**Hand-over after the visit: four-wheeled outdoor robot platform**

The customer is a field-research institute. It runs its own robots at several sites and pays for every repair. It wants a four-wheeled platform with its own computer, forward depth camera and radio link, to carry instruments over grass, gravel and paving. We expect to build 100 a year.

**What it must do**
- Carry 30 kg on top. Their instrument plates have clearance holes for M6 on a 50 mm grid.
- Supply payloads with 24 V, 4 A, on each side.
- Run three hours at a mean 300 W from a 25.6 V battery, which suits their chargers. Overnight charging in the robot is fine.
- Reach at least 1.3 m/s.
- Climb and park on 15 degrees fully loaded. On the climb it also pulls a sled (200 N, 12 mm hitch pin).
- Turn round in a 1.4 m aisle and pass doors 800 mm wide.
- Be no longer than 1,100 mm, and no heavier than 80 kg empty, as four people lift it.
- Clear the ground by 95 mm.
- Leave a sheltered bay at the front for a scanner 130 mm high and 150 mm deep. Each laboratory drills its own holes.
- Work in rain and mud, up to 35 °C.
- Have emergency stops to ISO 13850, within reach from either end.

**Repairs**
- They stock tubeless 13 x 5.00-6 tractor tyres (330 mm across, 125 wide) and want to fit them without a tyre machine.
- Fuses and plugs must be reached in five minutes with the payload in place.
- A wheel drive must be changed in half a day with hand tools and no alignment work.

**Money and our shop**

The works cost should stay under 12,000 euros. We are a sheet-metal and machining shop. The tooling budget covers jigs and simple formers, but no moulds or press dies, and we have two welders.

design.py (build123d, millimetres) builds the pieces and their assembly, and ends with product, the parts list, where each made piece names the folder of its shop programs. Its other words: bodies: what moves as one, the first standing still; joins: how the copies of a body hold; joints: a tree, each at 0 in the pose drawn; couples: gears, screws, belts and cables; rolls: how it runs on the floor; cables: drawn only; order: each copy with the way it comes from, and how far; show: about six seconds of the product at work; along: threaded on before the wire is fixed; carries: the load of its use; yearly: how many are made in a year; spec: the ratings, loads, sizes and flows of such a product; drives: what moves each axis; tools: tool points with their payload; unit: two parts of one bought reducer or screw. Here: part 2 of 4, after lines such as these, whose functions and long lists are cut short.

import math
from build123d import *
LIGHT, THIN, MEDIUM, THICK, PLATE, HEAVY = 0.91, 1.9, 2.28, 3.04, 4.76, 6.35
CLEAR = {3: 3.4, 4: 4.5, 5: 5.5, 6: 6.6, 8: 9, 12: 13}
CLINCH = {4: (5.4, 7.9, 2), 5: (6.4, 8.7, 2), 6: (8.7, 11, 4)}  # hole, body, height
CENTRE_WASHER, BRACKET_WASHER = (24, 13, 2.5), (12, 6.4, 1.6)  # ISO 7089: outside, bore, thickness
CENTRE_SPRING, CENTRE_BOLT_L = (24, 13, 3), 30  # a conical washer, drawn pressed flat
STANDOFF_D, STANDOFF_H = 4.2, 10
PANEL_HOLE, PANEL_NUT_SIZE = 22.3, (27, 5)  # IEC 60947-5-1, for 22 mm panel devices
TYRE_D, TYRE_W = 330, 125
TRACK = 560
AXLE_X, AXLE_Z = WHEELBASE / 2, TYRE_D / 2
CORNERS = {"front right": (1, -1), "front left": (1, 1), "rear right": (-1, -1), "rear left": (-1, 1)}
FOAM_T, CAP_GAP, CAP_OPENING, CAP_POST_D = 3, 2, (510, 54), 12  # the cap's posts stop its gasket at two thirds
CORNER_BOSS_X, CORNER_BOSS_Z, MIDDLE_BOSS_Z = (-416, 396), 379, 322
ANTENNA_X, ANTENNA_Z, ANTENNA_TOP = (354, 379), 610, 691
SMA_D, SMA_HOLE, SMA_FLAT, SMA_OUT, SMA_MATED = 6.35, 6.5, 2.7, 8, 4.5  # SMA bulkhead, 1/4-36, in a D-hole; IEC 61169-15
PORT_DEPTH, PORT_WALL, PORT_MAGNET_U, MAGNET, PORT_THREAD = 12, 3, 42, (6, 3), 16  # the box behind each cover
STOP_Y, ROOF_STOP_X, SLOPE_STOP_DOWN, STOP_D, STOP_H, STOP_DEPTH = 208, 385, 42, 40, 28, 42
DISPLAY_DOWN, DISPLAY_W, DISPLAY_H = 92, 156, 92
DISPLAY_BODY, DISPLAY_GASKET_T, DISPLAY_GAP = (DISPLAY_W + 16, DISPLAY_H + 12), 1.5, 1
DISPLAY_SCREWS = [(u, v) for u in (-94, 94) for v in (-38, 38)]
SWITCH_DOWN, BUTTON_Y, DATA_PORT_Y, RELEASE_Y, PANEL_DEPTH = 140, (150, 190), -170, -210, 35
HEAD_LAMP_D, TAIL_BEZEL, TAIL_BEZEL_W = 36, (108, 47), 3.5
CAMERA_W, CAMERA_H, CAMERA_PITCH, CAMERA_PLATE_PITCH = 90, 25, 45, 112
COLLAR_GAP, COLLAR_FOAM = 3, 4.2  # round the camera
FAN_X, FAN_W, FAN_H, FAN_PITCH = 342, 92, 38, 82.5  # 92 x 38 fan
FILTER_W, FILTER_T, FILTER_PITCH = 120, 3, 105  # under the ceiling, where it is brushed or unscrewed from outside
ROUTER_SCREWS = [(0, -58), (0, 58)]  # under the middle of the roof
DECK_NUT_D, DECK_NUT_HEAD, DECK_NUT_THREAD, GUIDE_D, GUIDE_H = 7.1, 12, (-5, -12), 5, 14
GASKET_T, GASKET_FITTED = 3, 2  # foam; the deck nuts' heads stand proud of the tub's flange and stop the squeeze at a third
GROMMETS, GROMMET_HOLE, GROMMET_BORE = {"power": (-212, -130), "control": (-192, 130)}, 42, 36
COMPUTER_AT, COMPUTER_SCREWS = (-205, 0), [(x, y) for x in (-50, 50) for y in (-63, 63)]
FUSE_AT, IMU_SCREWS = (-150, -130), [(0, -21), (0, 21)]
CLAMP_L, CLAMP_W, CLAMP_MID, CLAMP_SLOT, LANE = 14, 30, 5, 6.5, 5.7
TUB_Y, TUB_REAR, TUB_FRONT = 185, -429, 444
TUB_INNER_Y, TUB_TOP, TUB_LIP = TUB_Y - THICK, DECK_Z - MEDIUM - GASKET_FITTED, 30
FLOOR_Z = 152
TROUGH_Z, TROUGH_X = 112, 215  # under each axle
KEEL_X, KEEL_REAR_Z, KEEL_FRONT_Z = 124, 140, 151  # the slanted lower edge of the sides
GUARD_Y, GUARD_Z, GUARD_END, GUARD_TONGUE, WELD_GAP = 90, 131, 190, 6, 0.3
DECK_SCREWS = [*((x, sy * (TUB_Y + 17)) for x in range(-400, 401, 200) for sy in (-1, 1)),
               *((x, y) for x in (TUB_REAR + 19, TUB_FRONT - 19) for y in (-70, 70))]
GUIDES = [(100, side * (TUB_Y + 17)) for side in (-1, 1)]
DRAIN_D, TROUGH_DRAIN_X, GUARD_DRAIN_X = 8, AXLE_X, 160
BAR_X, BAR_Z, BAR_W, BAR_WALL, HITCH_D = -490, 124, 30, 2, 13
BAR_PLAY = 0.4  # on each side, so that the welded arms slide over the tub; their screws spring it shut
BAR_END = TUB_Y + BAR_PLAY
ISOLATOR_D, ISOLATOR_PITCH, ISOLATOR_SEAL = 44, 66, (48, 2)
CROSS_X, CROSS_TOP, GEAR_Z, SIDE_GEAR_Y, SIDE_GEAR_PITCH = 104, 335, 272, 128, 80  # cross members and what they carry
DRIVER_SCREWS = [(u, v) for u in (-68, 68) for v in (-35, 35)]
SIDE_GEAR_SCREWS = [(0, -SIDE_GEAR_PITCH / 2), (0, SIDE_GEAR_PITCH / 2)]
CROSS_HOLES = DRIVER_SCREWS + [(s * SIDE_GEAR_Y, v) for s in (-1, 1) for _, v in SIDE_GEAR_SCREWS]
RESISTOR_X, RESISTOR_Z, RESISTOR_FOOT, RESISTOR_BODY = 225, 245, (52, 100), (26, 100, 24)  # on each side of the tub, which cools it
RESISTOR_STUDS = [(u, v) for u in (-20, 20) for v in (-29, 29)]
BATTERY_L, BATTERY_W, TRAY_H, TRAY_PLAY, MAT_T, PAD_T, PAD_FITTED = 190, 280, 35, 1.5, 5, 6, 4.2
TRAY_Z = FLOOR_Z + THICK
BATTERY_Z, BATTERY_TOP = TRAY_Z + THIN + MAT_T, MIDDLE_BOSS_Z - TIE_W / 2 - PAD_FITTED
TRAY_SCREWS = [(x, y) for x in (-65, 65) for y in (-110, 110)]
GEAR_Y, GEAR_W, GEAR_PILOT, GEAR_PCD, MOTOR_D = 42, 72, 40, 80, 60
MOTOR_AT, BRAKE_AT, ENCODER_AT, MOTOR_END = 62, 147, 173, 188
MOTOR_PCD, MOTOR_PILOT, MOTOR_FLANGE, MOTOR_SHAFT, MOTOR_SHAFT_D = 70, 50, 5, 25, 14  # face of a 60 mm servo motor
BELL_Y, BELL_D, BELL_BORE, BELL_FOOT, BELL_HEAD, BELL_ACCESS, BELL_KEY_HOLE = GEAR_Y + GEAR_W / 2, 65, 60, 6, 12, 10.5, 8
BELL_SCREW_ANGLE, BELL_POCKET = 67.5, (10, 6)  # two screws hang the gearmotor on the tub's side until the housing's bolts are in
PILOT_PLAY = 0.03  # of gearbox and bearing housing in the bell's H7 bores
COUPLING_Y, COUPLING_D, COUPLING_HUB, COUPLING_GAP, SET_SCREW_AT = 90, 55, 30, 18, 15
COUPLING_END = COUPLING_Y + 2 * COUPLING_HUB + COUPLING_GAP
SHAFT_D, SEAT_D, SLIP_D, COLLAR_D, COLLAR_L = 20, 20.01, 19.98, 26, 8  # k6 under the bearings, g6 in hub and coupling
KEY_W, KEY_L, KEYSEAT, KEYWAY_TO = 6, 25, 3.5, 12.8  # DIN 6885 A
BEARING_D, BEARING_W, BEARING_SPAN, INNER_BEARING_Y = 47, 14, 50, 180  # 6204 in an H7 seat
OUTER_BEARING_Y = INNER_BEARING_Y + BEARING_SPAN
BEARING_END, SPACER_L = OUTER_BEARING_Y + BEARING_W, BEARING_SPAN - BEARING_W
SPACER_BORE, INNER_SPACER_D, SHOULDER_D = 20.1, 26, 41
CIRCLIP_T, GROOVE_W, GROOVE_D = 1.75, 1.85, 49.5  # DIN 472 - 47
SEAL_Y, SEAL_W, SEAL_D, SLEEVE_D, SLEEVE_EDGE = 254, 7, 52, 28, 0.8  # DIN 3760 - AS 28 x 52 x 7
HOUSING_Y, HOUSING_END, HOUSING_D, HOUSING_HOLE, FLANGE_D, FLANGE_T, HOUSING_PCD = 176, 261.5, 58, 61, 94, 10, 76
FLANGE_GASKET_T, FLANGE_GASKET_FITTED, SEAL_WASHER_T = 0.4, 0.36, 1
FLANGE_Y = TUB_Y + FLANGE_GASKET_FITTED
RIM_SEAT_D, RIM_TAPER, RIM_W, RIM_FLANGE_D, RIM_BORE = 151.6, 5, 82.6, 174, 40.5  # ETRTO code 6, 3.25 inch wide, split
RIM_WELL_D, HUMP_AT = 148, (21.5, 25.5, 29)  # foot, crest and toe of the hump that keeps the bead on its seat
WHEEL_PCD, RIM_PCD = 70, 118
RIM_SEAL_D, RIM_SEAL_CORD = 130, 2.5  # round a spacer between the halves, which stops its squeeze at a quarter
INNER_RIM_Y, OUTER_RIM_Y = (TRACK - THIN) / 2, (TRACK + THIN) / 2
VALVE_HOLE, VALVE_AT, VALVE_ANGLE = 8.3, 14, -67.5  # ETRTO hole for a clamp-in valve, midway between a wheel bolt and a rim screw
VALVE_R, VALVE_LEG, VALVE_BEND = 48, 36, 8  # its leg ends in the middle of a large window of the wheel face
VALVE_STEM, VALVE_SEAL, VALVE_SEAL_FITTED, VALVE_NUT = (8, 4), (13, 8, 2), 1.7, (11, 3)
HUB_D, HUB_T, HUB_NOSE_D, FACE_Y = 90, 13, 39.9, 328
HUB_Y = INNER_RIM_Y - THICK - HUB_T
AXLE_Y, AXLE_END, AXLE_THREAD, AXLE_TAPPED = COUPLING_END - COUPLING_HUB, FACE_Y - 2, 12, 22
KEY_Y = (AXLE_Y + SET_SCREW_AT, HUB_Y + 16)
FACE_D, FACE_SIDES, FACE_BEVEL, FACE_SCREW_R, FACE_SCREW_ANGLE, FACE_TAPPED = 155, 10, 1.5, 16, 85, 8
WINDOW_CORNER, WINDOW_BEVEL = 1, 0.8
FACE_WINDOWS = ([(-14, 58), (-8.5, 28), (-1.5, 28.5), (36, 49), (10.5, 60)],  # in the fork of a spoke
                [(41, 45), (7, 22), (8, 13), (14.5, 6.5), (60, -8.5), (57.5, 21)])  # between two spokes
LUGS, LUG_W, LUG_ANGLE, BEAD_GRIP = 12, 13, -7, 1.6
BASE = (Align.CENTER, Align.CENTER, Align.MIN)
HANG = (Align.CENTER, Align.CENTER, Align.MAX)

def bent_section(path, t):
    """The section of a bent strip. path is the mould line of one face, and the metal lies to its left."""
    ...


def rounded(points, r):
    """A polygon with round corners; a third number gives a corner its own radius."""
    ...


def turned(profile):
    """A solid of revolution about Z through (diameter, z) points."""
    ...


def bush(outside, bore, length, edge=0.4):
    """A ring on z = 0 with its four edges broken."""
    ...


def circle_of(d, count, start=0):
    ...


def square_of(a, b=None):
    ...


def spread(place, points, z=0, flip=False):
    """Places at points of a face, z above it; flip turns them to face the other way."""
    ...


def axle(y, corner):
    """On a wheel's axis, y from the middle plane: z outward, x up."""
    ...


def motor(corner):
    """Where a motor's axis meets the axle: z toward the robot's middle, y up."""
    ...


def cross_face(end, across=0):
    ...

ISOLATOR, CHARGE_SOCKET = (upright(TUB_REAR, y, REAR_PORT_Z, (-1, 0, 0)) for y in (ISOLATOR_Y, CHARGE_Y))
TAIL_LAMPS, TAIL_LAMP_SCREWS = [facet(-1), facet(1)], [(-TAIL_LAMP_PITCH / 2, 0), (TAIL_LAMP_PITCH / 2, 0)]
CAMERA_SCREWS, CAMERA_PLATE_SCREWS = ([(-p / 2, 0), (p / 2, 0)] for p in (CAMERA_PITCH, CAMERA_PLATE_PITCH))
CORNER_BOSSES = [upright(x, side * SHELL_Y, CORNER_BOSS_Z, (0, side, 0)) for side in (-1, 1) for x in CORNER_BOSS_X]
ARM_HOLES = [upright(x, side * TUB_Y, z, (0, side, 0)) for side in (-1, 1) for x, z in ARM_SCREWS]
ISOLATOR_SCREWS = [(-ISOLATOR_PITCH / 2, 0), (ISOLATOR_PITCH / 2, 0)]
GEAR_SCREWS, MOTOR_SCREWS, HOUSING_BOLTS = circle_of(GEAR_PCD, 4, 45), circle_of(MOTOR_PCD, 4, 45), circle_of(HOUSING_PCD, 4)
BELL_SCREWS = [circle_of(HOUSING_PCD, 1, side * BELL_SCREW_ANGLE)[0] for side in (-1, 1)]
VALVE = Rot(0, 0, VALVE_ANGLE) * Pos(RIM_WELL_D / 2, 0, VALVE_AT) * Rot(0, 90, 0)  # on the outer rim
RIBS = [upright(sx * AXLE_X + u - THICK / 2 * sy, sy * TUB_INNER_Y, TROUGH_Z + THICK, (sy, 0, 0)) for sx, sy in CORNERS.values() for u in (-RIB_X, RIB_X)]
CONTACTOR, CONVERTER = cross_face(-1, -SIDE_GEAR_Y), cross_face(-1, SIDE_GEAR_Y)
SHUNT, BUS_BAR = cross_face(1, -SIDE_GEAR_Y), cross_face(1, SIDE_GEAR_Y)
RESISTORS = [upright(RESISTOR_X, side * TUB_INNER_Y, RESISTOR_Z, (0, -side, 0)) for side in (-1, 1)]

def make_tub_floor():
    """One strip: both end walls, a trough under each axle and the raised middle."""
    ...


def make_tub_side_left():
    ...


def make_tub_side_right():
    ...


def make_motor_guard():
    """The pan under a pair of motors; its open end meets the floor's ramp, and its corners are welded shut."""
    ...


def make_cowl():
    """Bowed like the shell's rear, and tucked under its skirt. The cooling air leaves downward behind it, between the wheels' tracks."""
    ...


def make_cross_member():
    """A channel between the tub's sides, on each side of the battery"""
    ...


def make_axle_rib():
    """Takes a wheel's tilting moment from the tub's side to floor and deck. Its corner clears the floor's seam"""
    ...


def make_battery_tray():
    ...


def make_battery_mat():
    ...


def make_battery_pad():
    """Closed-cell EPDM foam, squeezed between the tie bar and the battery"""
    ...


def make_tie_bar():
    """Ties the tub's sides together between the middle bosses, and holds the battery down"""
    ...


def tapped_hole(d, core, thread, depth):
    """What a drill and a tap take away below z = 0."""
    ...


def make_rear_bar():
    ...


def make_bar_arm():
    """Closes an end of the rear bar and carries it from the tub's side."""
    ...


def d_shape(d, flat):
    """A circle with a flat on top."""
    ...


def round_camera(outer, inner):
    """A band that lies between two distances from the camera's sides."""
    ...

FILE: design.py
def make_camera_gasket():
    """Squeezed between the camera and its collar"""
    with BuildPart() as gasket:
        extrude(round_camera((COLLAR_GAP + COLLAR_FOAM) / 2, (COLLAR_GAP - COLLAR_FOAM) / 2), FOAM_T)
    return gasket.part


def make_display_gasket():
    with BuildPart() as gasket:
        with BuildSketch():
            RectangleRounded(*DISPLAY_BODY, 1)
            RectangleRounded(DISPLAY_W + 1, DISPLAY_H + 1, 3.5, mode=Mode.SUBTRACT)
        extrude(amount=DISPLAY_GASKET_T)
    return gasket.part


def make_camera_plate():
    with BuildPart() as plate:
        with BuildSketch():
            RectangleRounded(CAMERA_PLATE_PITCH + 16, 24, 4)
            for points, d in ((CAMERA_SCREWS, CLEAR[3]), (CAMERA_PLATE_SCREWS, CLEAR[4]), ([(0, 0)], 13)):
                with Locations(*points):
                    Circle(d / 2, mode=Mode.SUBTRACT)
        extrude(amount=-THIN)
    return plate.part


# ---------------------------------------------------------------- drive
def make_bell_housing():
    """Centres the gearbox's pilot and the bearing housing's on one turned axis, round the coupling. z from the gearbox's face, x up."""
    length = TUB_INNER_Y - BELL_Y
    head = length - BELL_HEAD
    with BuildPart() as bell:
        add(turned([(GEAR_PILOT + 1, 0), (FLANGE_D - 1, 0), (FLANGE_D, 0.5), (FLANGE_D, BELL_FOOT), (BELL_D + 2, BELL_FOOT), (BELL_D, BELL_FOOT + 1),
                    (BELL_D, head - 1), (BELL_D + 2, head), (FLANGE_D, head), (FLANGE_D, length - 0.5), (FLANGE_D - 1, length),
                    (BELL_BORE + 1, length), (BELL_BORE, length - 0.5), (BELL_BORE, BELL_FOOT), (GEAR_PILOT, BELL_FOOT), (GEAR_PILOT, 0.5)]))
        with Locations(*[(x, y, BELL_FOOT) for x, y in GEAR_SCREWS]):
            Hole(CLEAR[6] / 2, BELL_FOOT)
        for points, d in ((GEAR_SCREWS, BELL_ACCESS), (HOUSING_BOLTS, 8), (BELL_SCREWS, 5)):  # ways for the gearbox's screws; tapped M8 and M5
            with Locations(*[(x, y, length) for x, y in points]):
                Hole(d / 2, BELL_HEAD)
        with Locations((0, 0, COUPLING_Y + SET_SCREW_AT - BELL_Y)):  # for the coupling's set screw
            Cylinder(BELL_KEY_HOLE / 2, BELL_D, rotation=(0, 90, 0), align=BASE, mode=Mode.SUBTRACT)
    return bell.part


def make_bearing_housing():
    """One outer ring stops on the shoulder, the other on the circlip, and the seal on a step. The hub's flange turns close before
    the mouth and slings the mud off. z from the inboard end."""
    length, flange, seat, groove, seal = (y - HOUSING_Y for y in (HOUSING_END, FLANGE_Y, INNER_BEARING_Y, BEARING_END, SEAL_Y))
    pilot = BELL_BORE - PILOT_PLAY
    with BuildPart() as housing:
        add(turned([(SHOULDER_D, 0), (pilot - 2, 0), (pilot, 1), (pilot, flange), (FLANGE_D - 1, flange), (FLANGE_D, flange + 0.5),
                    (FLANGE_D, flange + FLANGE_T - 1), (FLANGE_D - 2, flange + FLANGE_T), (HOUSING_D + 2, flange + FLANGE_T), (HOUSING_D, flange + FLANGE_T + 1),
                    (HOUSING_D, length - 1), (HOUSING_D - 2, length), (SEAL_D + 1, length), (SEAL_D, length - 1), (SEAL_D, seal),
                    (BEARING_D + 1, seal), (BEARING_D, seal - 1), (BEARING_D, seat), (SHOULDER_D, seat)]))
        with Locations((0, 0, groove)):
            Cylinder(GROOVE_D / 2, GROOVE_W, align=BASE, mode=Mode.SUBTRACT)
        with Locations(*[(x, y, flange + FLANGE_T) for x, y in HOUSING_BOLTS]):
            Hole(CLEAR[8] / 2, FLANGE_T)
        add(plugs(BELL_SCREWS, flange, *BELL_POCKET), mode=Mode.SUBTRACT)  # over the bell screws' heads, which clock it
    return housing.part


def make_housing_gasket():
    """Oil-proof gasket paper, hard enough to pass on the bolts' clamp."""
    with BuildPart() as gasket:
        with BuildSketch():
            Circle(FLANGE_D / 2)
            for points, d in (([(0, 0)], HOUSING_HOLE), (HOUSING_BOLTS, CLEAR[8]), (BELL_SCREWS, BELL_POCKET[0])):
                with Locations(*points):
                    Circle(d / 2, mode=Mode.SUBTRACT)
        extrude(amount=FLANGE_GASKET_T)
    return gasket.part


def keyseat(z):
    """The room of a key on the +x side of a shaft along Z."""
    with BuildPart() as seat:
        with BuildSketch(Plane.YZ.offset(SHAFT_D / 2 - KEYSEAT)):
            with Locations((0, z)):
                SlotOverall(KEY_L, KEY_W, rotation=90)
        extrude(amount=KEY_W)
    return seat.part


def make_axle():
    """z from the inboard end. The centre bolt clamps face, hub, sleeve, inner rings and spacer against the collar."""
    length, collar, seats = (y - AXLE_Y for y in (AXLE_END, INNER_BEARING_Y, BEARING_END))
    with BuildPart() as shaft:
        add(turned([(0, 0), (SLIP_D - 2, 0), (SLIP_D, 1), (SLIP_D, collar - COLLAR_L), (COLLAR_D - 1, collar - COLLAR_L), (COLLAR_D, collar - COLLAR_L + 0.5),
                    (COLLAR_D, collar), (SEAT_D, collar), (SEAT_D, collar + BEARING_W), (SLIP_D, collar + BEARING_W), (SLIP_D, seats - BEARING_W),
                    (SEAT_D, seats - BEARING_W), (SEAT_D, seats), (SLIP_D, seats), (SLIP_D, length - 1), (SLIP_D - 2, length), (0, length)]))
        with Locations((0, 0, length)):
            add(tapped_hole(AXLE_THREAD, 10.2, AXLE_TAPPED, AXLE_TAPPED + 5), mode=Mode.SUBTRACT)
        for y in KEY_Y:
            add(keyseat(y - AXLE_Y), mode=Mode.SUBTRACT)
    return shaft.part


def make_inner_spacer():
    return bush(INNER_SPACER_D, SPACER_BORE, SPACER_L)


def make_seal_sleeve():
    """The lip seal runs on it: hardened and plunge-ground."""
    return bush(SLEEVE_D, SPACER_BORE, HUB_Y - BEARING_END, SLEEVE_EDGE)


# ---------------------------------------------------------------- wheel
def make_hub():
    """z from the inboard face. The rim bolts to its flange and the wheel face to its nose."""
    length = FACE_Y - HUB_Y
    with BuildPart() as hub:
        add(turned([(SHAFT_D + 1, 0), (HUB_D - 2, 0), (HUB_D, 1), (HUB_D, HUB_T - 1), (HUB_D - 2, HUB_T), (HUB_NOSE_D, HUB_T), (HUB_NOSE_D, length - 1),
                    (HUB_NOSE_D - 2, length), (SHAFT_D + 1, length), (SHAFT_D, length - 0.5), (SHAFT_D, 0.5)]))
        Box(KEYWAY_TO, KEY_W, length, align=(Align.MIN, Align.CENTER, Align.MIN), mode=Mode.SUBTRACT)
        with Locations(*[(x, y, HUB_T) for x, y in circle_of(WHEEL_PCD, 4)]):
            Hole(8 / 2, HUB_T)
        with Locations(*[(x, y, length) for x, y in circle_of(2 * FACE_SCREW_R, 3, FACE_SCREW_ANGLE - 90)]):
            add(tapped_hole(3, 2.5, FACE_TAPPED, FACE_TAPPED + 2), mode=Mode.SUBTRACT)
    return hub.part


RIM_DEPTH = (RIM_W - THIN) / 2
RIM_TOE_R = RIM_SEAT_D / 2 - (RIM_DEPTH - HUMP_AT[2]) * math.tan(math.radians(RIM_TAPER))
RIM_LINE = [(RIM_BORE / 2, 0), (RIM_WELL_D / 2, 0), *zip((RIM_WELL_D / 2, RIM_SEAT_D / 2, RIM_TOE_R), HUMP_AT),
            (RIM_SEAT_D / 2, RIM_DEPTH), (RIM_FLANGE_D / 2, RIM_DEPTH + 2)]


def rim_half(joint_hole):
    """A spun dish, its back on z = 0."""
    with BuildPart() as rim:
        revolve(Plane.XZ * bent_section(RIM_LINE, THICK), Axis.Z)
        for points, d in ((circle_of(WHEEL_PCD, 4), CLEAR[8]), (circle_of(RIM_PCD, 4, 45), joint_hole)):
            with Locations(*[(x, y, THICK) for x, y in points]):
                Hole(d / 2, THICK)
    return rim.part


def make_inner_rim():
    return rim_half(CLINCH[6][0])


def make_outer_rim():
    with BuildPart() as rim:
        add(rim_half(CLEAR[6]))
        with Locations(VALVE):
            Hole(VALVE_HOLE / 2, 2 * THICK)
    return rim.part


def make_rim_spacer():
    """Clamped between the halves; the tyre's air presses the O-ring against its edge, outside all the holes"""
    with BuildPart() as spacer:
        with BuildSketch():
            Circle(RIM_SEAL_D / 2)
            for points, d in (([(0, 0)], RIM_BORE), (circle_of(WHEEL_PCD, 4), CLEAR[8]), (circle_of(RIM_PCD, 4, 45), CLEAR[6])):
                with Locations(*points):
                    Circle(d / 2, mode=Mode.SUBTRACT)
        extrude(amount=THIN)
    return spacer.part


def make_wheel_face():
    """A ten-sided ring on three forked spokes."""
    with BuildPart() as face:
        with BuildSketch():
            RegularPolygon(FACE_D / 2, FACE_SIDES)
            with PolarLocations(0, 3):
                for window in FACE_WINDOWS:
                    add(rounded(window, WINDOW_CORNER), mode=Mode.SUBTRACT)
        extrude(amount=PLATE)
        chamfer(face.faces().sort_by(Axis.Z)[-1].outer_wire().edges(), FACE_BEVEL)
        chamfer(face.faces().sort_by(Axis.Z)[-1].inner_wires().edges(), WINDOW_BEVEL)
        Hole(CLEAR[AXLE_THREAD] / 2)
        with Locations(*circle_of(2 * FACE_SCREW_R, 3, FACE_SCREW_ANGLE)):
            Hole(CLEAR[3] / 2)
    return face.part


def make_tyre():
    """Tubeless tractor tread, run at 0.8 bar: lugs run up each wall and sweep across the crown, the two rows half a pitch apart."""
    seat, flange, crown, wall = RIM_SEAT_D / 2 - BEAD_GRIP, RIM_W / 2, TYRE_D / 2, TYRE_W / 2

    def ring(foot, curve):
        with BuildPart() as solid:
            with BuildSketch(Plane.XZ):
                with BuildLine():
                    Spline(*curve, *[(r, -z) for r, z in curve[-2::-1]])
                    Polyline(curve[0], *foot, *[(r, -z) for r, z in foot[::-1]], (curve[0][0], -curve[0][1]))
                make_face()
            revolve(axis=Axis.Z)
        return solid.part

    def polar(r, angle, aside):
        return Vector(r, aside).rotate(Axis.Z, LUG_ANGLE + angle)

    with BuildPart() as lug:
        for z, angle in ((wall + 3, -1), (48, 1.5), (24, 9.5), (-8, 18)):
            with BuildSketch(Plane.XY.offset(z)):
                Polygon(polar(96, angle - 6, -LUG_W / 2), polar(crown + 5, angle + 1, -LUG_W / 2),
                        polar(crown + 5, angle + 1, LUG_W / 2), polar(96, angle - 6, LUG_W / 2), align=None)
        loft()
        add(ring([(100, 40)], [(100, 51), (112, 59), (130, wall - 0.3), (145, wall - 2.5), (154, 51), (161, 29), (crown, 0)]), mode=Mode.INTERSECT)
    with BuildPart() as tyre:
        add(ring([(80, flange + 0.9), (76.8, flange - 1), (seat, flange - 4)],
                 [(87, flange + 2.4), (94, 50), (108, 55), (123, 55.5), (135, 51), (144, 39), (150, 20), (152, 0)]))
        with PolarLocations(0, LUGS):
            add(lug.part)
        with PolarLocations(0, LUGS, 180 / LUGS):
            add(lug.part.mirror(Plane.XY))
        add(ring([(70, 30)], [(83, 30), (94, 42), (108, 49), (122, 49.5), (131, 45), (139, 33), (144, 17), (145, 0)]), mode=Mode.SUBTRACT)
    return tyre.part


def make_valve():
    """Bent to point outward, so that a straight chuck goes on from outside the wheel. Its cap covers the 8V1 thread of ISO 4570.
    z = 0 is the rim's tyre side. Its bore and core aren't drawn"""
    (d, proud), flange = VALVE_STEM, VALVE_SEAL[0]
    seat, knee = -THICK - VALVE_SEAL_FITTED, VALVE_R - RIM_WELL_D / 2
    with BuildPart() as valve:
        with BuildLine(Plane.XZ) as stem:
            FilletPolyline((0, seat), (0, knee), (-VALVE_LEG, knee), radius=VALVE_BEND)
        with BuildSketch(Plane.XY.offset(seat)):
            Circle(7 / 2)
        sweep(path=stem.line)
        add(turned([(0, proud), (d - 1, proud), (d, proud - 0.5), (d, seat), (flange, seat), (flange, seat - 2), (d, seat - 3), (0, seat - 3)]))
        with Locations(Pos(-VALVE_LEG, 0, knee) * Rot(0, 90, 0)):
            add(turned([(0, 0), (7, 0), (9.5, 1.5), (9.5, 11), (0, 11)]))
    return valve.part


# ---------------------------------------------------------------- bought drive parts
def make_gear_case():
    """Origin where motor axis and axle meet: z outward, x along the motor."""
    half = GEAR_W / 2
    with BuildPart() as case:
        Box(GEAR_W, GEAR_W, GEAR_W)
        chamfer(case.edges().filter_by(Axis.Z), 5)
        with BuildSketch(Plane.YZ.offset(half)):
            RectangleRounded(MOTOR_D, MOTOR_D, 4)
        extrude(amount=MOTOR_AT - half)
        Cylinder((GEAR_PILOT - PILOT_PLAY) / 2, half + 3, align=BASE)
        Cylinder(29, 44, mode=Mode.SUBTRACT)
        with Locations((0, 0, -31)):
            Cylinder(SHAFT_D / 2 + 0.03, GEAR_W, align=BASE, mode=Mode.SUBTRACT)
        with Locations(Pos(MOTOR_AT, 0, 0) * Rot(0, 90, 0)):
            CounterBoreHole(17, MOTOR_PILOT / 2 + 0.03, 3.5, MOTOR_AT)
            with Locations(*MOTOR_SCREWS):
                Hole(4 / 2, 10)
        with Locations(*[(x, y, half) for x, y in GEAR_SCREWS]):
            Hole(6 / 2, 13)
    return case.part


def make_gear_output():
    end = COUPLING_Y + COUPLING_HUB - GEAR_Y
    with BuildPart() as output:
        add(turned([(0, -30), (SHAFT_D, -30), (SHAFT_D, -21.9), (54, -21.9), (54, -16), (36, -10), (26, -10), (26, 21.9),
                    (SHAFT_D, 21.9), (SHAFT_D, end - 1), (SHAFT_D - 2, end), (0, end)]))
        add(keyseat(end - SET_SCREW_AT), mode=Mode.SUBTRACT)
    return output.part


def make_gear_input():
    """The bevel pinion behind its planetary stage, bored for the motor's shaft. z along the motor."""
    return turned([(0, 17.5), (18, 17.5), (30, 26.5), (30, 30), (33.94, 30), (33.94, 40), (24, 40), (24, MOTOR_AT - 4), (MOTOR_SHAFT_D + 1, MOTOR_AT - 4),
                   (MOTOR_SHAFT_D, MOTOR_AT - 4.5), (MOTOR_SHAFT_D, MOTOR_AT - MOTOR_SHAFT - 1), (0, MOTOR_AT - MOTOR_SHAFT - 1)])


def plugs(points, z, d, h):
    """Cable entries or plugs that stand on a face."""
    with BuildPart() as part:
        with Locations(*[(x, y, z) for x, y in points]):
            Cylinder(d / 2, h, align=BASE)
    return part.part


MOTOR_LEAD, BRAKE_LEAD, ENCODER_LEAD = (0, 38, 105), (0, 30, 163), (0, 26, 181)  # where the leads leave, upward


def motor_can(profile, lead, gland):
    with BuildPart() as can:
        add(turned(profile))
        with Locations(Pos(lead) * Rot(-90, 0, 0)):
            Cylinder(gland / 2, 9 if gland > 10 else 6, align=HANG)
    return can.part


def make_motor_stator():
    with BuildPart() as stator:
        add(motor_can([(MOTOR_SHAFT_D + 0.06, MOTOR_AT - 3), (MOTOR_PILOT, MOTOR_AT - 3), (MOTOR_PILOT, MOTOR_AT), (MOTOR_D - 1, MOTOR_AT), (MOTOR_D - 1, MOTOR_AT + 12),
                       (MOTOR_D, MOTOR_AT + 12), (MOTOR_D, BRAKE_AT - 10),
                       (MOTOR_D - 1, BRAKE_AT - 10), (MOTOR_D - 1, BRAKE_AT), (8.06, BRAKE_AT), (8.06, BRAKE_AT - 8), (31, BRAKE_AT - 8),
                       (31, MOTOR_AT + 8), (MOTOR_SHAFT_D + 0.06, MOTOR_AT + 8)], MOTOR_LEAD, 14))
        with BuildSketch(Plane.XY.offset(MOTOR_AT)):
            RectangleRounded(MOTOR_D, MOTOR_D, 4)
            Circle(20, mode=Mode.SUBTRACT)
            with Locations(*MOTOR_SCREWS):
                Circle(CLEAR[4] / 2, mode=Mode.SUBTRACT)
        extrude(amount=MOTOR_FLANGE)
    return stator.part


def make_motor_rotor():
    """Magnets, brake disc and code wheel on one shaft."""
    steps = [(30, MOTOR_AT + 12, BRAKE_AT - 12), (38, BRAKE_AT + 4, BRAKE_AT + 7), (28, ENCODER_AT + 6, ENCODER_AT + 7)]
    with BuildPart() as rotor:
        add(turned([(0, MOTOR_AT - MOTOR_SHAFT), (MOTOR_SHAFT_D, MOTOR_AT - MOTOR_SHAFT), (MOTOR_SHAFT_D, MOTOR_AT + 8.1), (17, MOTOR_AT + 8.1),
                    (17, BRAKE_AT - 8.1), (8, BRAKE_AT - 8.1), (8, MOTOR_END - 4), (0, MOTOR_END - 4)]))
        for d, start, end in steps:
            with Locations((0, 0, start)):
                Cylinder(d / 2, end - start, align=BASE)
    return rotor.part


def make_brake():
    return motor_can([(9, BRAKE_AT), (52, BRAKE_AT), (52, ENCODER_AT - 1), (50, ENCODER_AT), (9, ENCODER_AT), (9, BRAKE_AT + 7.2),
                      (40, BRAKE_AT + 7.2), (40, BRAKE_AT + 3.8), (9, BRAKE_AT + 3.8)], BRAKE_LEAD, 7)


def make_encoder():
    return motor_can([(36, ENCODER_AT), (44, ENCODER_AT), (44, MOTOR_END - 2), (40, MOTOR_END), (0, MOTOR_END), (0, MOTOR_END - 2),
                      (36, MOTOR_END - 2)], ENCODER_LEAD, 8)


def sectors(count, start, span, inner, outer):
    with BuildSketch() as sketch:
        with PolarLocations(0, count, start):
            Polygon((0, 0), *[Vector(outer, 0).rotate(Axis.Z, a) for a in (-span / 2, span / 2)], align=None)
        Circle(outer / 2, mode=Mode.INTERSECT)
        Circle(inner / 2, mode=Mode.SUBTRACT)
    return sketch.sketch


def make_coupling_hub():
    with BuildPart() as hub:
        Cylinder(COUPLING_D / 2, COUPLING_HUB, align=BASE)
        extrude(Plane.XY.offset(COUPLING_HUB) * sectors(3, 30, 34, 34, COUPLING_D), COUPLING_GAP - 2)
        add(turned([(0, 0), (SHAFT_D + 2, 0), (SHAFT_D, 1), (SHAFT_D, COUPLING_HUB), (0, COUPLING_HUB)]), mode=Mode.SUBTRACT)
        Box(KEYWAY_TO, KEY_W, COUPLING_HUB, align=(Align.MIN, Align.CENTER, Align.MIN), mode=Mode.SUBTRACT)
        with Locations((0, 0, SET_SCREW_AT)):
            Cylinder(6 / 2, COUPLING_D, rotation=(0, 90, 0), align=BASE, mode=Mode.SUBTRACT)
    return hub.part


def make_coupling_spider():
    with BuildPart() as spider:
        with BuildSketch():
            add(sectors(6, 0, 26, 30, COUPLING_D - 1))
            Circle(33 / 2)
            Circle(25 / 2, mode=Mode.SUBTRACT)
        extrude(amount=COUPLING_GAP)
    return spider.part


def make_key():
    return keyseat(0)


def make_bearing_inner():
    return turned([(SHAFT_D, 0), (28.6, 0), (28.6, BEARING_W), (SHAFT_D, BEARING_W)])


def make_bearing_outer():
    return turned([(29.2, 0), (BEARING_D - 0.6, 0), (BEARING_D, 0.3), (BEARING_D, BEARING_W - 0.3), (BEARING_D - 0.6, BEARING_W), (29.2, BEARING_W)])


def make_circlip():
    with BuildPart() as clip:
        with BuildSketch():
            Circle(GROOVE_D / 2)
            with Locations((1, 0)):
                Circle(GROOVE_D / 2 - 3.4, mode=Mode.SUBTRACT)
            with Locations((19.5, -8), (19.5, 8)):
                Circle(3.4)
                Circle(1.25, mode=Mode.SUBTRACT)
            Rectangle(GROOVE_D, 9, align=(Align.MIN, Align.CENTER), mode=Mode.SUBTRACT)
        extrude(amount=CIRCLIP_T)
    return clip.part


def make_lip_seal():
    """The main lip faces the bearings, the dust lip the wheel."""
    return turned([(SEAL_D + 0.1, 0), (SEAL_D + 0.1, SEAL_W), (SLEEVE_D - 0.1, SEAL_W), (SLEEVE_D + 2, SEAL_W - 1.5), (SLEEVE_D + 2, 4), (SLEEVE_D - 0.1, 2),
                   (SLEEVE_D + 2, 0.5), (SLEEVE_D + 5, 1), (SLEEVE_D + 5, SEAL_W - 2), (SEAL_D - 4, SEAL_W - 2), (SEAL_D - 4, 0)])


def make_o_ring(bore, cord):
    with BuildPart() as seal:
        Torus((bore + cord) / 2, cord / 2)
    return seal.part


# ---------------------------------------------------------------- bought electrics
def cased_unit(foot, size, holes, hole_d, fins=0):
    """A case on a 3 mm foot with screw holes; fins run along y on its top."""
    with BuildPart() as unit:
        with BuildSketch():
            RectangleRounded(*foot, 4)
            with Locations(*holes):
                Circle(hole_d / 2, mode=Mode.SUBTRACT)
        extrude(amount=3)
        with BuildSketch():
            RectangleRounded(*size[:2], 4)
        extrude(amount=size[2])
        if fins:
            with Locations((0, 0, size[2])), GridLocations((size[0] - 12) / fins, 0, fins, 1):
                Box((size[0] - 12) / fins - 2.5, size[1], size[2] / 4, align=HANG, mode=Mode.SUBTRACT)
    return unit.part


# Both power posts stand at the right end, and their leads are too short for a battery that is turned round.
BATTERY_POSTS = {"plus": (-60, -105), "minus": (60, -105), "charge": (-60, 80), "data": (-60, 115)}


def make_battery():
    height = BATTERY_TOP - BATTERY_Z
    with BuildPart() as battery:
        with BuildSketch():
            RectangleRounded(BATTERY_L, BATTERY_W, 8)
        extrude(amount=height)
        chamfer(battery.edges().group_by(Axis.Z)[-1] + battery.edges().group_by(Axis.Z)[0], 2)
        add(plugs(BATTERY_POSTS.values(), height, 18, 10))
        with Locations((0, -BATTERY_W / 2, height - 28), (0, BATTERY_W / 2, height - 28)):
            Box(90, 24, 24, mode=Mode.SUBTRACT)
    return battery.part


DRIVER_H = 30
DRIVER_PORTS = {"plus": (-20, 32), "minus": (20, 32), "control": (0, 10), "motor": (GEAR_Y, 4)}
DRIVER_ENCODER_PORT = (GEAR_Y, -51, 22)


def make_motor_driver():
    with BuildPart() as driver:
        add(cased_unit((150, 90), (120, 90, DRIVER_H), DRIVER_SCREWS, CLEAR[5]))
        add(plugs([DRIVER_PORTS[name] for name in ("plus", "minus", "control")], DRIVER_H, 11, 6))
        for side in (-1, 1):
            with Locations((side * DRIVER_PORTS["motor"][0], DRIVER_PORTS["motor"][1], DRIVER_H)):
                Box(24, 12, 6, align=BASE)
            with Locations((side * DRIVER_ENCODER_PORT[0], *DRIVER_ENCODER_PORT[1:])):
                Box(20, 8, 9, align=(Align.CENTER, Align.MIN, Align.CENTER))
    return driver.part


SIDE_GEAR_FOOT, POSTS = SIDE_GEAR_PITCH + 14, [(0, -15), (0, 15)]
CONTACTOR_H, FUSE_H, BUS_H, CONVERTER_H, POST_H = 52, 22, 16, 30, 12
COIL_PORT, CONVERTER_PORTS = (-17, 0), [(-12, 0), (12, 0)]

RESISTOR_PORTS, FAULT_PORT, RESISTOR_LEAD = [(-12, -20), (12, -20)], (0, 20), (0, RESISTOR_BODY[1] / 2 + 4, 12)
BUS_POSTS = [(-12, -15), (12, -15), (-12, 15), (12, 15)]


def make_contactor():
    with BuildPart() as contactor:
        add(cased_unit((30, SIDE_GEAR_FOOT), (30, 50, 6), SIDE_GEAR_SCREWS, CLEAR[5]))
        Cylinder(27, CONTACTOR_H, align=BASE)
        add(plugs(POSTS, CONTACTOR_H, 12, POST_H))
        add(plugs([COIL_PORT], CONTACTOR_H, 8, POST_H))
    return contactor.part


def make_fuse_block():
    """Two separate ways, each a fuse between two posts. Its snap-on cover isn't drawn"""
    with BuildPart() as block:
        add(cased_unit((44, SIDE_GEAR_FOOT), (44, 58, FUSE_H), SIDE_GEAR_SCREWS, CLEAR[5]))
        add(plugs(BUS_POSTS, FUSE_H, 12, POST_H))
        with Locations(*[(x, 0, FUSE_H) for x, _ in BUS_POSTS[:2]]):
            Box(12, 16, 7, align=BASE)
    return block.part


def make_bus_bar():
    with BuildPart() as bus:
        add(cased_unit((44, SIDE_GEAR_FOOT), (44, 58, BUS_H), SIDE_GEAR_SCREWS, CLEAR[5]))
        add(plugs(BUS_POSTS, BUS_H, 12, POST_H))
    return bus.part


def make_converter():
    with BuildPart() as converter:
        add(cased_unit((70, SIDE_GEAR_FOOT), (70, 64, CONVERTER_H), SIDE_GEAR_SCREWS, CLEAR[5], 8))
        with Locations((0, 0, 10)):
            Box(46, 14, CONVERTER_H - 10, align=BASE)
        add(plugs(CONVERTER_PORTS, CONVERTER_H, 10, POST_H))
    return converter.part


def make_shunt_regulator():
    with BuildPart() as shunt:
        add(cased_unit((44, SIDE_GEAR_FOOT), (44, 64, CONVERTER_H), SIDE_GEAR_SCREWS, CLEAR[5]))
        add(plugs([*CONVERTER_PORTS, *RESISTOR_PORTS, FAULT_PORT], CONVERTER_H, 10, POST_H))
    return shunt.part


def make_brake_resistor():
    """Its lead carries the two cores of the winding and the two of the thermostat."""
    with BuildPart() as resistor:
        add(cased_unit(RESISTOR_FOOT, RESISTOR_BODY, RESISTOR_STUDS, CLEAR[4], 3))
        with Locations(Pos(RESISTOR_LEAD) * Rot(-90, 0, 0)):
            Cylinder(10 / 2, 6, align=HANG)
    return resistor.part


def seal_groove(bore, cord):
    """Above z = 0, for an O-ring that is squeezed by a quarter."""
    return make_washer(bore + 2.5 * cord, bore - 0.3 * cord, 0.75 * cord)


def seal_seat(size):
    """The middle of that groove's depth."""
    return 0.75 * size[1] / 2


ISOLATOR_DEPTH, ISOLATOR_POSTS = 40, [(-12, 0), (12, 0)]


def make_isolator():
    with BuildPart() as isolator:
        add(cased_unit((ISOLATOR_PITCH + 14, 58), (54, 54, 6), ISOLATOR_SCREWS, CLEAR[5]))
        add(seal_groove(*ISOLATOR_SEAL), mode=Mode.SUBTRACT)
        Cylinder(19, 10, align=BASE)
        Box(10, 38, 22, align=BASE)
        Cylinder(ISOLATOR_D / 2, ISOLATOR_DEPTH, align=HANG)
        add(plugs(ISOLATOR_POSTS, -ISOLATOR_DEPTH - POST_H, 12, POST_H))
    return isolator.part


PORT_Z, PORT_OUT = 20, 8
COMPUTER_SIZE, ROUTER_SIZE, IMU_SIZE = (130, 110, 60), (90, 100, 32), (40, 28, 28)
COMPUTER_FRONT_PORTS = {"imu": 35}
COMPUTER_REAR_PORTS = {name: 18 * k - 45 for k, name in enumerate(("power", "camera", "data", "display", "router", "host"))}
ROUTER_ANTENNA_PORTS = (36, 24, -36, -24)


def ported(unit, length, front, rear):
    """A unit with plugs in its two ends."""
    with BuildPart() as part:
        add(unit)
        with Locations(*[(end * length / 2, y, PORT_Z) for end, ports in ((1, front), (-1, rear)) for y in ports]):
            Box(2 * PORT_OUT, 10, 9)
    return part.part


def make_computer():
    return ported(cased_unit((130, 138), COMPUTER_SIZE, COMPUTER_SCREWS, CLEAR[4], 14), COMPUTER_SIZE[0], COMPUTER_FRONT_PORTS.values(), COMPUTER_REAR_PORTS.values())


def make_router():
    return ported(cased_unit((40, 128), ROUTER_SIZE, ROUTER_SCREWS, CLEAR[4]), ROUTER_SIZE[0], ROUTER_ANTENNA_PORTS, [0])


def make_inertial_unit():
    return ported(cased_unit((40, 54), IMU_SIZE, IMU_SCREWS, CLEAR[4]), IMU_SIZE[0], [], [0])


def make_grommet():
    """An open ring: plugs and lugs pass it."""
    lip = GROMMET_HOLE + 4
    return turned([(GROMMET_BORE, 3), (lip - 4, 3), (lip, 0), (GROMMET_HOLE, 0), (GROMMET_HOLE, -MEDIUM), (lip, -MEDIUM), (lip - 4, -MEDIUM - 3),
                   (GROMMET_BORE, -MEDIUM - 3)])


def make_drain_valve(t):
    """Snaps into a sheet of thickness t, its lip on z = 0 outside. Water runs out under the lip and can't come in; its slits aren't drawn"""
    return turned([(0, -1.5), (10, -1.5), (14, 0), (DRAIN_D, 0), (DRAIN_D, t), (DRAIN_D + 1.5, t), (DRAIN_D - 1, t + 2), (0, t + 2)])


def make_cable_clamp():
    """The leads lie side by side along x. Its hinged lid and foam lining aren't drawn"""
    with BuildPart() as clamp:
        Box(CLAMP_L, CLAMP_W + 8, 2 * CLAMP_MID, align=BASE)
        chamfer(clamp.edges().filter_by(Axis.X).group_by(Axis.Z)[-1], 2)
        with Locations((0, 0, CLAMP_MID)):
            Box(CLAMP_L, CLAMP_W, CLAMP_SLOT, mode=Mode.SUBTRACT)
    return clamp.part


def panel_device(face, depth=PANEL_DEPTH):
    """A 22 mm device: face is its outline above the panel, from the axis outward. The seal under its bezel isn't drawn"""
    return turned([*face, (face[-1][0], 0), (22, 0), (22, -14), (20, -14), (20, 6 - depth), (12, 6 - depth), (12, -depth), (0, -depth)])


def make_stop_switch():
    return panel_device([(0, 3), (30, 3)], STOP_DEPTH)


def make_stop_head():
    return turned([(0, 3), (30, 3), (33, STOP_H - 10), (STOP_D, STOP_H - 9), (STOP_D, STOP_H - 3), (STOP_D - 5, STOP_H - 0.5), (20, STOP_H), (0, STOP_H)])


def make_push_button():
    return panel_device([(0, 2.5), (16, 2.5), (16, 1.5), (18, 1.5), (18, 2.5), (23, 2.5), (26, 1)])


def make_panel_socket():
    """With its dust cap on."""
    return panel_device([(0, 8), (22, 8), (24, 7), (24, 3), (28, 3)])


def make_release_switch():
    """Its button lies sunk in a collar, where only a finger presses it, and springs back."""
    return panel_device([(0, 3), (20, 3), (20, 1.5), (22, 1.5), (22, 7), (27, 7), (29, 5)])


SOCKET_DEPTH, PORT_NUT = 16, (19, 4)


def make_payload_socket():
    """The seal under its flange isn't drawn"""
    return turned([(0, 10), (14, 10), (14, 3), (20, 3), (20, 0), (PORT_THREAD, 0), (PORT_THREAD, -9), (10, -9), (10, -SOCKET_DEPTH), (0, -SOCKET_DEPTH)])


def make_magnet():
    return turned([(0, 0), (MAGNET[0], 0), MAGNET, (0, MAGNET[1])])


def make_head_lamp():
    return panel_device([(0, 6), (12, 5.6), (22, 4.6), (28, 3), (HEAD_LAMP_D - 2, 3), (HEAD_LAMP_D, 2)])


def make_tail_lamp():
    with BuildPart() as lamp:
        with BuildSketch():
            RectangleRounded(100, 17, 4)
        extrude(amount=7)
        chamfer(lamp.edges().group_by(Axis.Z)[-1], 1.5)
        Cylinder(4, 8, align=HANG)
        add(plugs(TAIL_LAMP_SCREWS, 0, 4, 5.5), mode=Mode.SUBTRACT)
    return lamp.part


DISPLAY_DEPTH = 24


def make_display():
    """Its glass lies flush in the slope."""
    with BuildPart() as display:
        with BuildSketch():
            RectangleRounded(DISPLAY_W, DISPLAY_H, 3)
        extrude(amount=-THIN - DISPLAY_GAP)
        with Locations((0, 0, -THIN - DISPLAY_GAP)):
            Box(*DISPLAY_BODY, DISPLAY_DEPTH - THIN - DISPLAY_GAP - 6, align=HANG)
        with BuildSketch(Plane.XY.offset(-STANDOFF_H)):
            RectangleRounded(DISPLAY_W + 44, DISPLAY_H - 4, 4)
            with Locations(*DISPLAY_SCREWS):
                Circle(CLEAR[3] / 2, mode=Mode.SUBTRACT)
        extrude(amount=-2)
        with Locations((0, 0, -DISPLAY_DEPTH)):
            Box(20, 10, 8, align=BASE)
    return display.part


def make_camera():
    with BuildPart() as camera:
        with BuildSketch():
            SlotOverall(CAMERA_W, CAMERA_H)
        extrude(amount=CAMERA_H)
        add(plugs([(-32, 0), (-10, 0), (18, 0), (32, 0)], CAMERA_H - 1, 9, 1), mode=Mode.SUBTRACT)
        add(plugs(CAMERA_SCREWS, 0, 3, 6), mode=Mode.SUBTRACT)
        Cylinder(5, 8, align=HANG)
    return camera.part


FAN_PORT, FAN_TAPPED = (-25, FAN_W / 2 + 5, 15), 10


def make_fan():
    with BuildPart() as fan:
        with BuildSketch():
            RectangleRounded(FAN_W, FAN_W, 4)
            Circle(FAN_W / 2 - 2, mode=Mode.SUBTRACT)
        extrude(amount=FAN_H)
        add(plugs(square_of(FAN_PITCH), 0, 4, FAN_TAPPED), mode=Mode.SUBTRACT)
        with Locations((0, 0, FAN_H)):
            Cylinder(16, FAN_H - 8, align=HANG)
            for angle in (45, 135):
                Box(FAN_W, 4, 2, rotation=(0, 0, angle), align=HANG)
        with Locations((0, 0, FAN_H / 2)), PolarLocations(27, 7):
            Box(28, 22, 1.2, rotation=(40, 0, 0))
        with Locations(FAN_PORT):
            Box(8, 6, 6, align=(Align.CENTER, Align.MAX, Align.CENTER))
    return fan.part


def make_fan_filter():
    """A frame round the fan's screw heads, with bars across the ceiling's slots. The mesh on it isn't drawn"""
    with BuildPart() as frame:
        with BuildSketch():
            RectangleRounded(FILTER_W, FILTER_W, 6)
            RectangleRounded(FAN_W + 2, FAN_W + 2, 4, mode=Mode.SUBTRACT)
            with GridLocations(8, 0, 9, 1):
                Rectangle(1, FILTER_W - 2)
            with Locations(*square_of(FILTER_PITCH)):
                Circle(CLEAR[4] / 2, mode=Mode.SUBTRACT)
        extrude(amount=FILTER_T)
    return frame.part


JACK_DEPTH, JACK_SEAL, JACK_NUT, ANTENNA_OUT = 14, (7, 1), (8, 2.5), 18


def make_antenna_jack():
    """The flat on its thread keeps it from turning; its flange holds an O-ring against the wall's inside."""
    with BuildPart() as jack:
        extrude(Plane.XY.offset(-THIN) * d_shape(SMA_D, SMA_FLAT - 0.08), THIN + SMA_OUT)
        with Locations((0, 0, -THIN)):
            Cylinder(5 / 2, JACK_DEPTH - THIN, align=HANG)
        with BuildSketch(Plane.XY.offset(-THIN)):
            RegularPolygon(11 / 2, 6, major_radius=False)
        extrude(amount=-2.5)
        with Locations(Pos(0, 0, -THIN) * Rot(180, 0, 0)):
            add(seal_groove(*JACK_SEAL), mode=Mode.SUBTRACT)
    return jack.part


def make_antenna():
    """A right-angle stub. Its coupling nut draws it on to the jack's end face, clear of the bulkhead nut."""
    top, rim = ANTENNA_TOP - ANTENNA_Z, SMA_OUT - SMA_MATED
    with BuildPart() as antenna:
        add(turned([(0, ANTENNA_OUT), (9, ANTENNA_OUT), (9, 12), (11, 11), (11, rim), (SMA_D, rim), (SMA_D, SMA_OUT), (0, SMA_OUT)]))
        with Locations(Pos(0, 0, ANTENNA_OUT) * Rot(-90, 0, 0)):
            add(turned([(0, -6), (7, -6), (10, -4), (10, top - 12), (9, top - 11), (10, top - 10), (10, top - 4), (8, top - 1.2), (4, top), (0, top)]))
    return antenna.part


# ---------------------------------------------------------------- fasteners
def screw(d, length, head, key):
    """head: its outline from the bearing face up; key: width and depth of the socket."""
    with BuildPart() as part:
        add(turned([(0, -length), (0.8 * d, -length), (d, 0.1 * d - length), (d, 0), *head, (0, head[-1][1])]))
        with BuildSketch(Plane.XY.offset(head[-1][1])):
            RegularPolygon(key[0] / 2, 6, major_radius=False)
        extrude(amount=-key[1], mode=Mode.SUBTRACT)
    return part.part


def make_button_screw(d, length):
    head, h, key = {3: (5.7, 1.65, 2), 4: (7.6, 2.2, 2.5), 5: (9.5, 2.75, 3), 6: (10.5, 3.3, 4)}[d]
    return screw(d, length, [(head, 0), (head, 0.15 * h), (0.9 * head, 0.4 * h), (0.7 * head, 0.75 * h), (1.25 * key, h)], (key, 0.6 * h))


def make_cap_screw(d, length):
    head, key = {4: (7, 3), 5: (8.5, 4), 6: (10, 5), 8: (13, 6)}[d]
    return screw(d, length, [(head, 0), (head, 0.9 * d), (0.9 * head, d)], (key, 0.55 * d))


def make_set_screw(d, length):
    return screw(d, length, [(0.9 * d, 0)], (d / 2, 0.39 * length))


def hexagon(af, h):
    with BuildPart() as part:
        with BuildSketch():
            RegularPolygon(af / 2, 6, major_radius=False)
        extrude(amount=h)
        add(turned([(0, 0), (af, 0), (1.2 * af, 0.08 * af), (1.2 * af, h - 0.08 * af), (af, h), (0, h)]), mode=Mode.INTERSECT)
    return part.part


def make_centre_bolt():
    with BuildPart() as bolt:
        add(hexagon(18, 7.5))
        add(turned([(0, 0), (AXLE_THREAD, 0), (AXLE_THREAD, 0.6 - CENTRE_BOLT_L), (10.8, -CENTRE_BOLT_L), (0, -CENTRE_BOLT_L)]))
    return bolt.part


def make_lock_nut(d):
    af, h, top = {4: (7, 3.2, 5), 6: (10, 5.2, 7)}[d]
    with BuildPart() as nut:
        add(hexagon(af, h))
        add(turned([(0, h), (0.94 * af, h), (0.8 * af, top), (0, top)]))
        Hole(d / 2)
    return nut.part


def make_washer(outside, bore, t):
    return turned([(bore, 0), (outside, 0), (outside, t), (bore, t)])


def make_panel_nut(d, af, h):
    with BuildPart() as nut:
        add(hexagon(af, h))
        Hole(d / 2)
    return nut.part


def make_clinch_nut(d):
    hole, body, h = CLINCH[d]
    return turned([(d, -0.9), (hole, -0.9), (hole, 0), (body, 0), (body, h), (d, h)])


BLIND_NUT_H, BLIND_NUT_TAPPED = 12, 9


def make_blind_nut():
    """Closed at its lower end and cold-flowed into the sheet, so that no rain passes."""
    hole, body, _ = CLINCH[6]
    return turned([(6, -0.9), (hole, -0.9), (hole, 0), (body, 0), (body, BLIND_NUT_H), (0, BLIND_NUT_H), (0, BLIND_NUT_TAPPED), (6, BLIND_NUT_TAPPED)])


def make_rivet_nut():
    """Its head stands on z = 0. The bulge that it is set with, under the sheet, isn't drawn"""
    start, end = DECK_NUT_THREAD
    return turned([(5.4, GASKET_FITTED), (DECK_NUT_HEAD, GASKET_FITTED), (DECK_NUT_HEAD, 0), (DECK_NUT_D, 0), (DECK_NUT_D, end), (5, end), (5, start), (5.4, start)])


def make_stud(d, length):
    return turned([(0, 0), (d, 0), (d, length - 0.12 * d), (0.76 * d, length), (0, length)])


def make_standoff(d, outside, length):
    return turned([(d, 0), (outside, 0), (outside, length), (d, length)])


def make_insert():
    return turned([(4, 0), (5, 0), (5, -8), (4, -8)])


# ---------------------------------------------------------------- assembly
def on_axles(y, turn=Rot()):
    return [axle(y, corner) * turn for corner in CORNERS.values()]


def round_axles(y, points, flip=False):
    return [place for face in on_axles(y) for place in spread(face, points, flip=flip)]


def at(places, piece):
    return [place * piece for place in places]


if __name__ == "__main__":
    FLIP, ABOVE_KEY = Rot(180, 0, 0), Pos(SHAFT_D / 2 - KEYSEAT + KEY_W + 12, 0, 0) * Rot(0, 90, 0)
    motors = [motor(corner) for corner in CORNERS.values()]
    gear_cases = [Location(Plane((sx * AXLE_X, sy * GEAR_Y, AXLE_Z), (-sx, 0, 0), (0, sy, 0))) for sx, sy in CORNERS.values()]
    faces = on_axles(FACE_Y, Rot(0, 0, -90))
    cross_faces = [cross_face(-1), cross_face(1)]
    bearings = on_axles(INNER_BEARING_Y) + on_axles(OUTER_BEARING_Y)
    m3x6, m4x8, m4x10, m5x10, m6x12, m6x16 = (make_button_screw(*size) for size in ((3, 6), (4, 8), (4, 10), (5, 10), (6, 12), (6, 16)))
    m4x12, stud4, lock_nut4, blind_nut = make_cap_screw(4, 12), make_stud(4, 12), make_lock_nut(4), make_blind_nut()
    brackets = [boss * Pos(0, 0, -THIN) for boss in CORNER_BOSSES]
    clinch4, clinch5, clinch6 = (make_clinch_nut(d) for d in (4, 5, 6))
    standoff, key, panel_nut, socket = make_standoff(3, STANDOFF_D, STANDOFF_H), make_key(), make_panel_nut(22, *PANEL_NUT_SIZE), make_panel_socket()
    assembly = Compound(children=[
        Location() * make_tub_floor(),  # Tub floor-1
        Location() * make_tub_side_right(),  # Tub side right-1
        Location() * make_tub_side_left(),  # Tub side left-1
        *at([Rot(0, 0, angle) * Pos(KEEL_X, 0, GUARD_Z) for angle in (180, 0)], make_motor_guard()),  # Motor guard
        *at(cross_faces, make_cross_member()),  # Cross member
        *at(RIBS, make_axle_rib()),  # Axle rib
        Location() * make_cowl(),  # Cowl-1
        *at(spread(Pos(0, 0, TUB_TOP), DECK_SCREWS), make_rivet_nut()),  # Deck nut
        *at(spread(Pos(0, 0, TUB_TOP - THICK), GUIDES), make_stud(GUIDE_D, GUIDE_H)),  # Guide pin
        *at([Pos(end * TROUGH_DRAIN_X, 0, TROUGH_Z) for end in (-1, 1)], make_drain_valve(THICK)),  # Trough drain
        *at([Pos(end * GUARD_DRAIN_X, 0, GUARD_Z) for end in (-1, 1)], make_drain_valve(THIN)),  # Guard drain
        *at([place for face in cross_faces for place in spread(face, CROSS_HOLES, -MEDIUM, True)], clinch5),  # Cross member nut
        *at([hole * Pos(0, 0, -THICK) * FLIP for hole in ARM_HOLES], clinch6),  # Arm nut
        *at(spread(ISOLATOR, ISOLATOR_SCREWS, -THICK, True), clinch5),  # Isolator nut
        *at([place for face in RESISTORS for place in spread(face, RESISTOR_STUDS, -THICK)], stud4),  # Resistor stud
        *at(RESISTORS, make_brake_resistor()),  # Brake resistor
        *at([place for face in RESISTORS for place in spread(face, RESISTOR_STUDS, 3)], lock_nut4),  # Resistor nut
        *at(gear_cases, make_gear_case()),  # Gear case
        *at(on_axles(GEAR_Y), make_gear_output()),  # Gear output
        *at(motors, make_gear_input()),  # Gear input
        *at(motors, make_motor_stator()),  # Motor stator
        *at(motors, make_motor_rotor()),  # Motor rotor
        *at(motors, make_brake()),  # Brake
        *at(motors, make_encoder()),  # Encoder
        *at([place for face in motors for place in spread(face, MOTOR_SCREWS, MOTOR_AT + MOTOR_FLANGE)], m4x12),  # Motor screw
        *at(on_axles(BELL_Y), make_bell_housing()),  # Bell housing
        *at(round_axles(BELL_Y + BELL_FOOT, GEAR_SCREWS), make_cap_screw(6, 16)),  # Gearbox screw
        *at(round_axles(TUB_Y, BELL_SCREWS), make_cap_screw(5, 12)),  # Bell screw
        *at(on_axles(COUPLING_Y + SET_SCREW_AT) + on_axles(KEY_Y[0]) + on_axles(KEY_Y[1]), key),  # Key
        *at(on_axles(COUPLING_Y) + on_axles(COUPLING_END, FLIP), make_coupling_hub()),  # Coupling hub
        *at(on_axles(COUPLING_Y + COUPLING_HUB), make_coupling_spider()),  # Coupling spider
        *at(on_axles(COUPLING_Y + SET_SCREW_AT, ABOVE_KEY) + on_axles(KEY_Y[0], ABOVE_KEY), make_set_screw(6, 12)),  # Coupling screw
        *at(on_axles(FLANGE_Y - FLANGE_GASKET_T), make_housing_gasket()),  # Housing gasket
        *at(on_axles(HOUSING_Y), make_bearing_housing()),  # Bearing housing
        *at(round_axles(FLANGE_Y + FLANGE_T, HOUSING_BOLTS), make_washer(14, 8.2, SEAL_WASHER_T)),  # Sealing washer
        *at(round_axles(FLANGE_Y + FLANGE_T + SEAL_WASHER_T, HOUSING_BOLTS), make_cap_screw(8, 30)),  # Housing bolt
        *at(bearings, make_bearing_outer()),  # Bearing outer ring
        *at(bearings, make_bearing_inner()),  # Bearing inner ring
        *at(on_axles(INNER_BEARING_Y + BEARING_W), make_inner_spacer()),  # Inner spacer
        *at(on_axles(BEARING_END), make_circlip()),  # Circlip
        *at(on_axles(SEAL_Y), make_lip_seal()),  # Lip seal
        *at(on_axles(BEARING_END), make_seal_sleeve()),  # Seal sleeve
        *at(on_axles(AXLE_Y), make_axle()),  # Axle
        *at(on_axles(HUB_Y), make_hub()),  # Hub
        *at(on_axles(INNER_RIM_Y, FLIP), make_inner_rim()),  # Inner rim
        *at(on_axles(INNER_RIM_Y), make_rim_spacer()),  # Rim spacer
        *at(on_axles(OUTER_RIM_Y), make_outer_rim()),  # Outer rim
        *at(on_axles(TRACK / 2), make_o_ring(RIM_SEAL_D, RIM_SEAL_CORD)),  # Rim seal
        *at(on_axles(OUTER_RIM_Y, VALVE), make_valve()),  # Valve
        *at(on_axles(OUTER_RIM_Y, VALVE * Pos(0, 0, -THICK - VALVE_SEAL_FITTED)), make_washer(*VALVE_SEAL)),  # Valve seal
        *at(on_axles(OUTER_RIM_Y, VALVE * Rot(0, 0, 30)), make_panel_nut(VALVE_STEM[0], *VALVE_NUT)),  # Valve nut
        *at(round_axles(INNER_RIM_Y - THICK, circle_of(RIM_PCD, 4, 45), True), clinch6),  # Rim nut
        *at(round_axles(OUTER_RIM_Y + THICK, circle_of(RIM_PCD, 4, 45)), m6x12),  # Rim screw
        *at([Pos(sx * AXLE_X, sy * TRACK / 2, AXLE_Z) * Rot(90, 0, 0) for sx, sy in CORNERS.values()], make_tyre()),  # Tyre
        *at(round_axles(OUTER_RIM_Y + THICK, circle_of(WHEEL_PCD, 4)), make_cap_screw(8, 20)),  # Wheel bolt
        *at(faces, make_wheel_face()),  # Wheel face
        *at([place for face in faces for place in spread(face, circle_of(2 * FACE_SCREW_R, 3, FACE_SCREW_ANGLE), PLATE)], make_button_screw(3, 10)),  # Face screw
        *at(on_axles(FACE_Y + PLATE), make_washer(*CENTRE_WASHER)),  # Centre washer
        *at(on_axles(FACE_Y + PLATE + CENTRE_WASHER[2]), make_washer(*CENTRE_SPRING)),  # Conical washer
        *at(on_axles(FACE_Y + PLATE + CENTRE_WASHER[2] + CENTRE_SPRING[2], Rot(0, 0, 30)), make_centre_bolt()),  # Centre bolt
        Pos(BAR_X, 0, BAR_Z) * make_rear_bar(),  # Rear bar-1
        *at([Pos(0, y, 0) * Rot(90, 0, 0) for y in (-BAR_END, BAR_END + PLATE)], make_bar_arm()),  # Bar arm
        *at([hole * Pos(0, 0, BAR_PLAY + PLATE) for hole in ARM_HOLES], m6x12),  # Arm screw
        *at(cross_faces, make_motor_driver()),  # Motor driver
        CONTACTOR * make_contactor(),  # Contactor-1
        SHUNT * make_shunt_regulator(),  # Shunt regulator-1
        CONVERTER * make_converter(),  # Converter-1
        BUS_BAR * make_bus_bar(),  # Bus bar-1
        *at([place for face in cross_faces for place in spread(face, CROSS_HOLES, 3)], m5x10),  # Cross member screw
        ISOLATOR * make_isolator(),  # Isolator-1
        ISOLATOR * Pos(0, 0, seal_seat(ISOLATOR_SEAL)) * make_o_ring(*ISOLATOR_SEAL),  # Isolator seal-1
        *at(spread(ISOLATOR, ISOLATOR_SCREWS, 3), m5x10),  # Isolator screw
        CHARGE_SOCKET * socket,  # Charge socket-1
        CHARGE_SOCKET * Pos(0, 0, -THICK) * FLIP * panel_nut,  # Socket nut-1
        Pos(0, 0, TRAY_Z) * make_battery_tray(),  # Battery tray-1
        *at(spread(Pos(0, 0, TRAY_Z + THIN), TRAY_SCREWS), clinch5),  # Tray nut
        *at(spread(Pos(0, 0, FLOOR_Z), TRAY_SCREWS, flip=True), make_button_screw(5, 8)),  # Tray screw
        Pos(0, 0, TRAY_Z + THIN) * make_battery_mat(),  # Battery mat-1
        Pos(0, 0, BATTERY_Z) * make_battery(),  # Battery-1
        Pos(0, 0, BATTERY_TOP + PAD_FITTED - PAD_T) * make_battery_pad(),  # Battery pad-1
        Pos(0, 0, MIDDLE_BOSS_Z) * make_tie_bar(),  # Tie bar-1
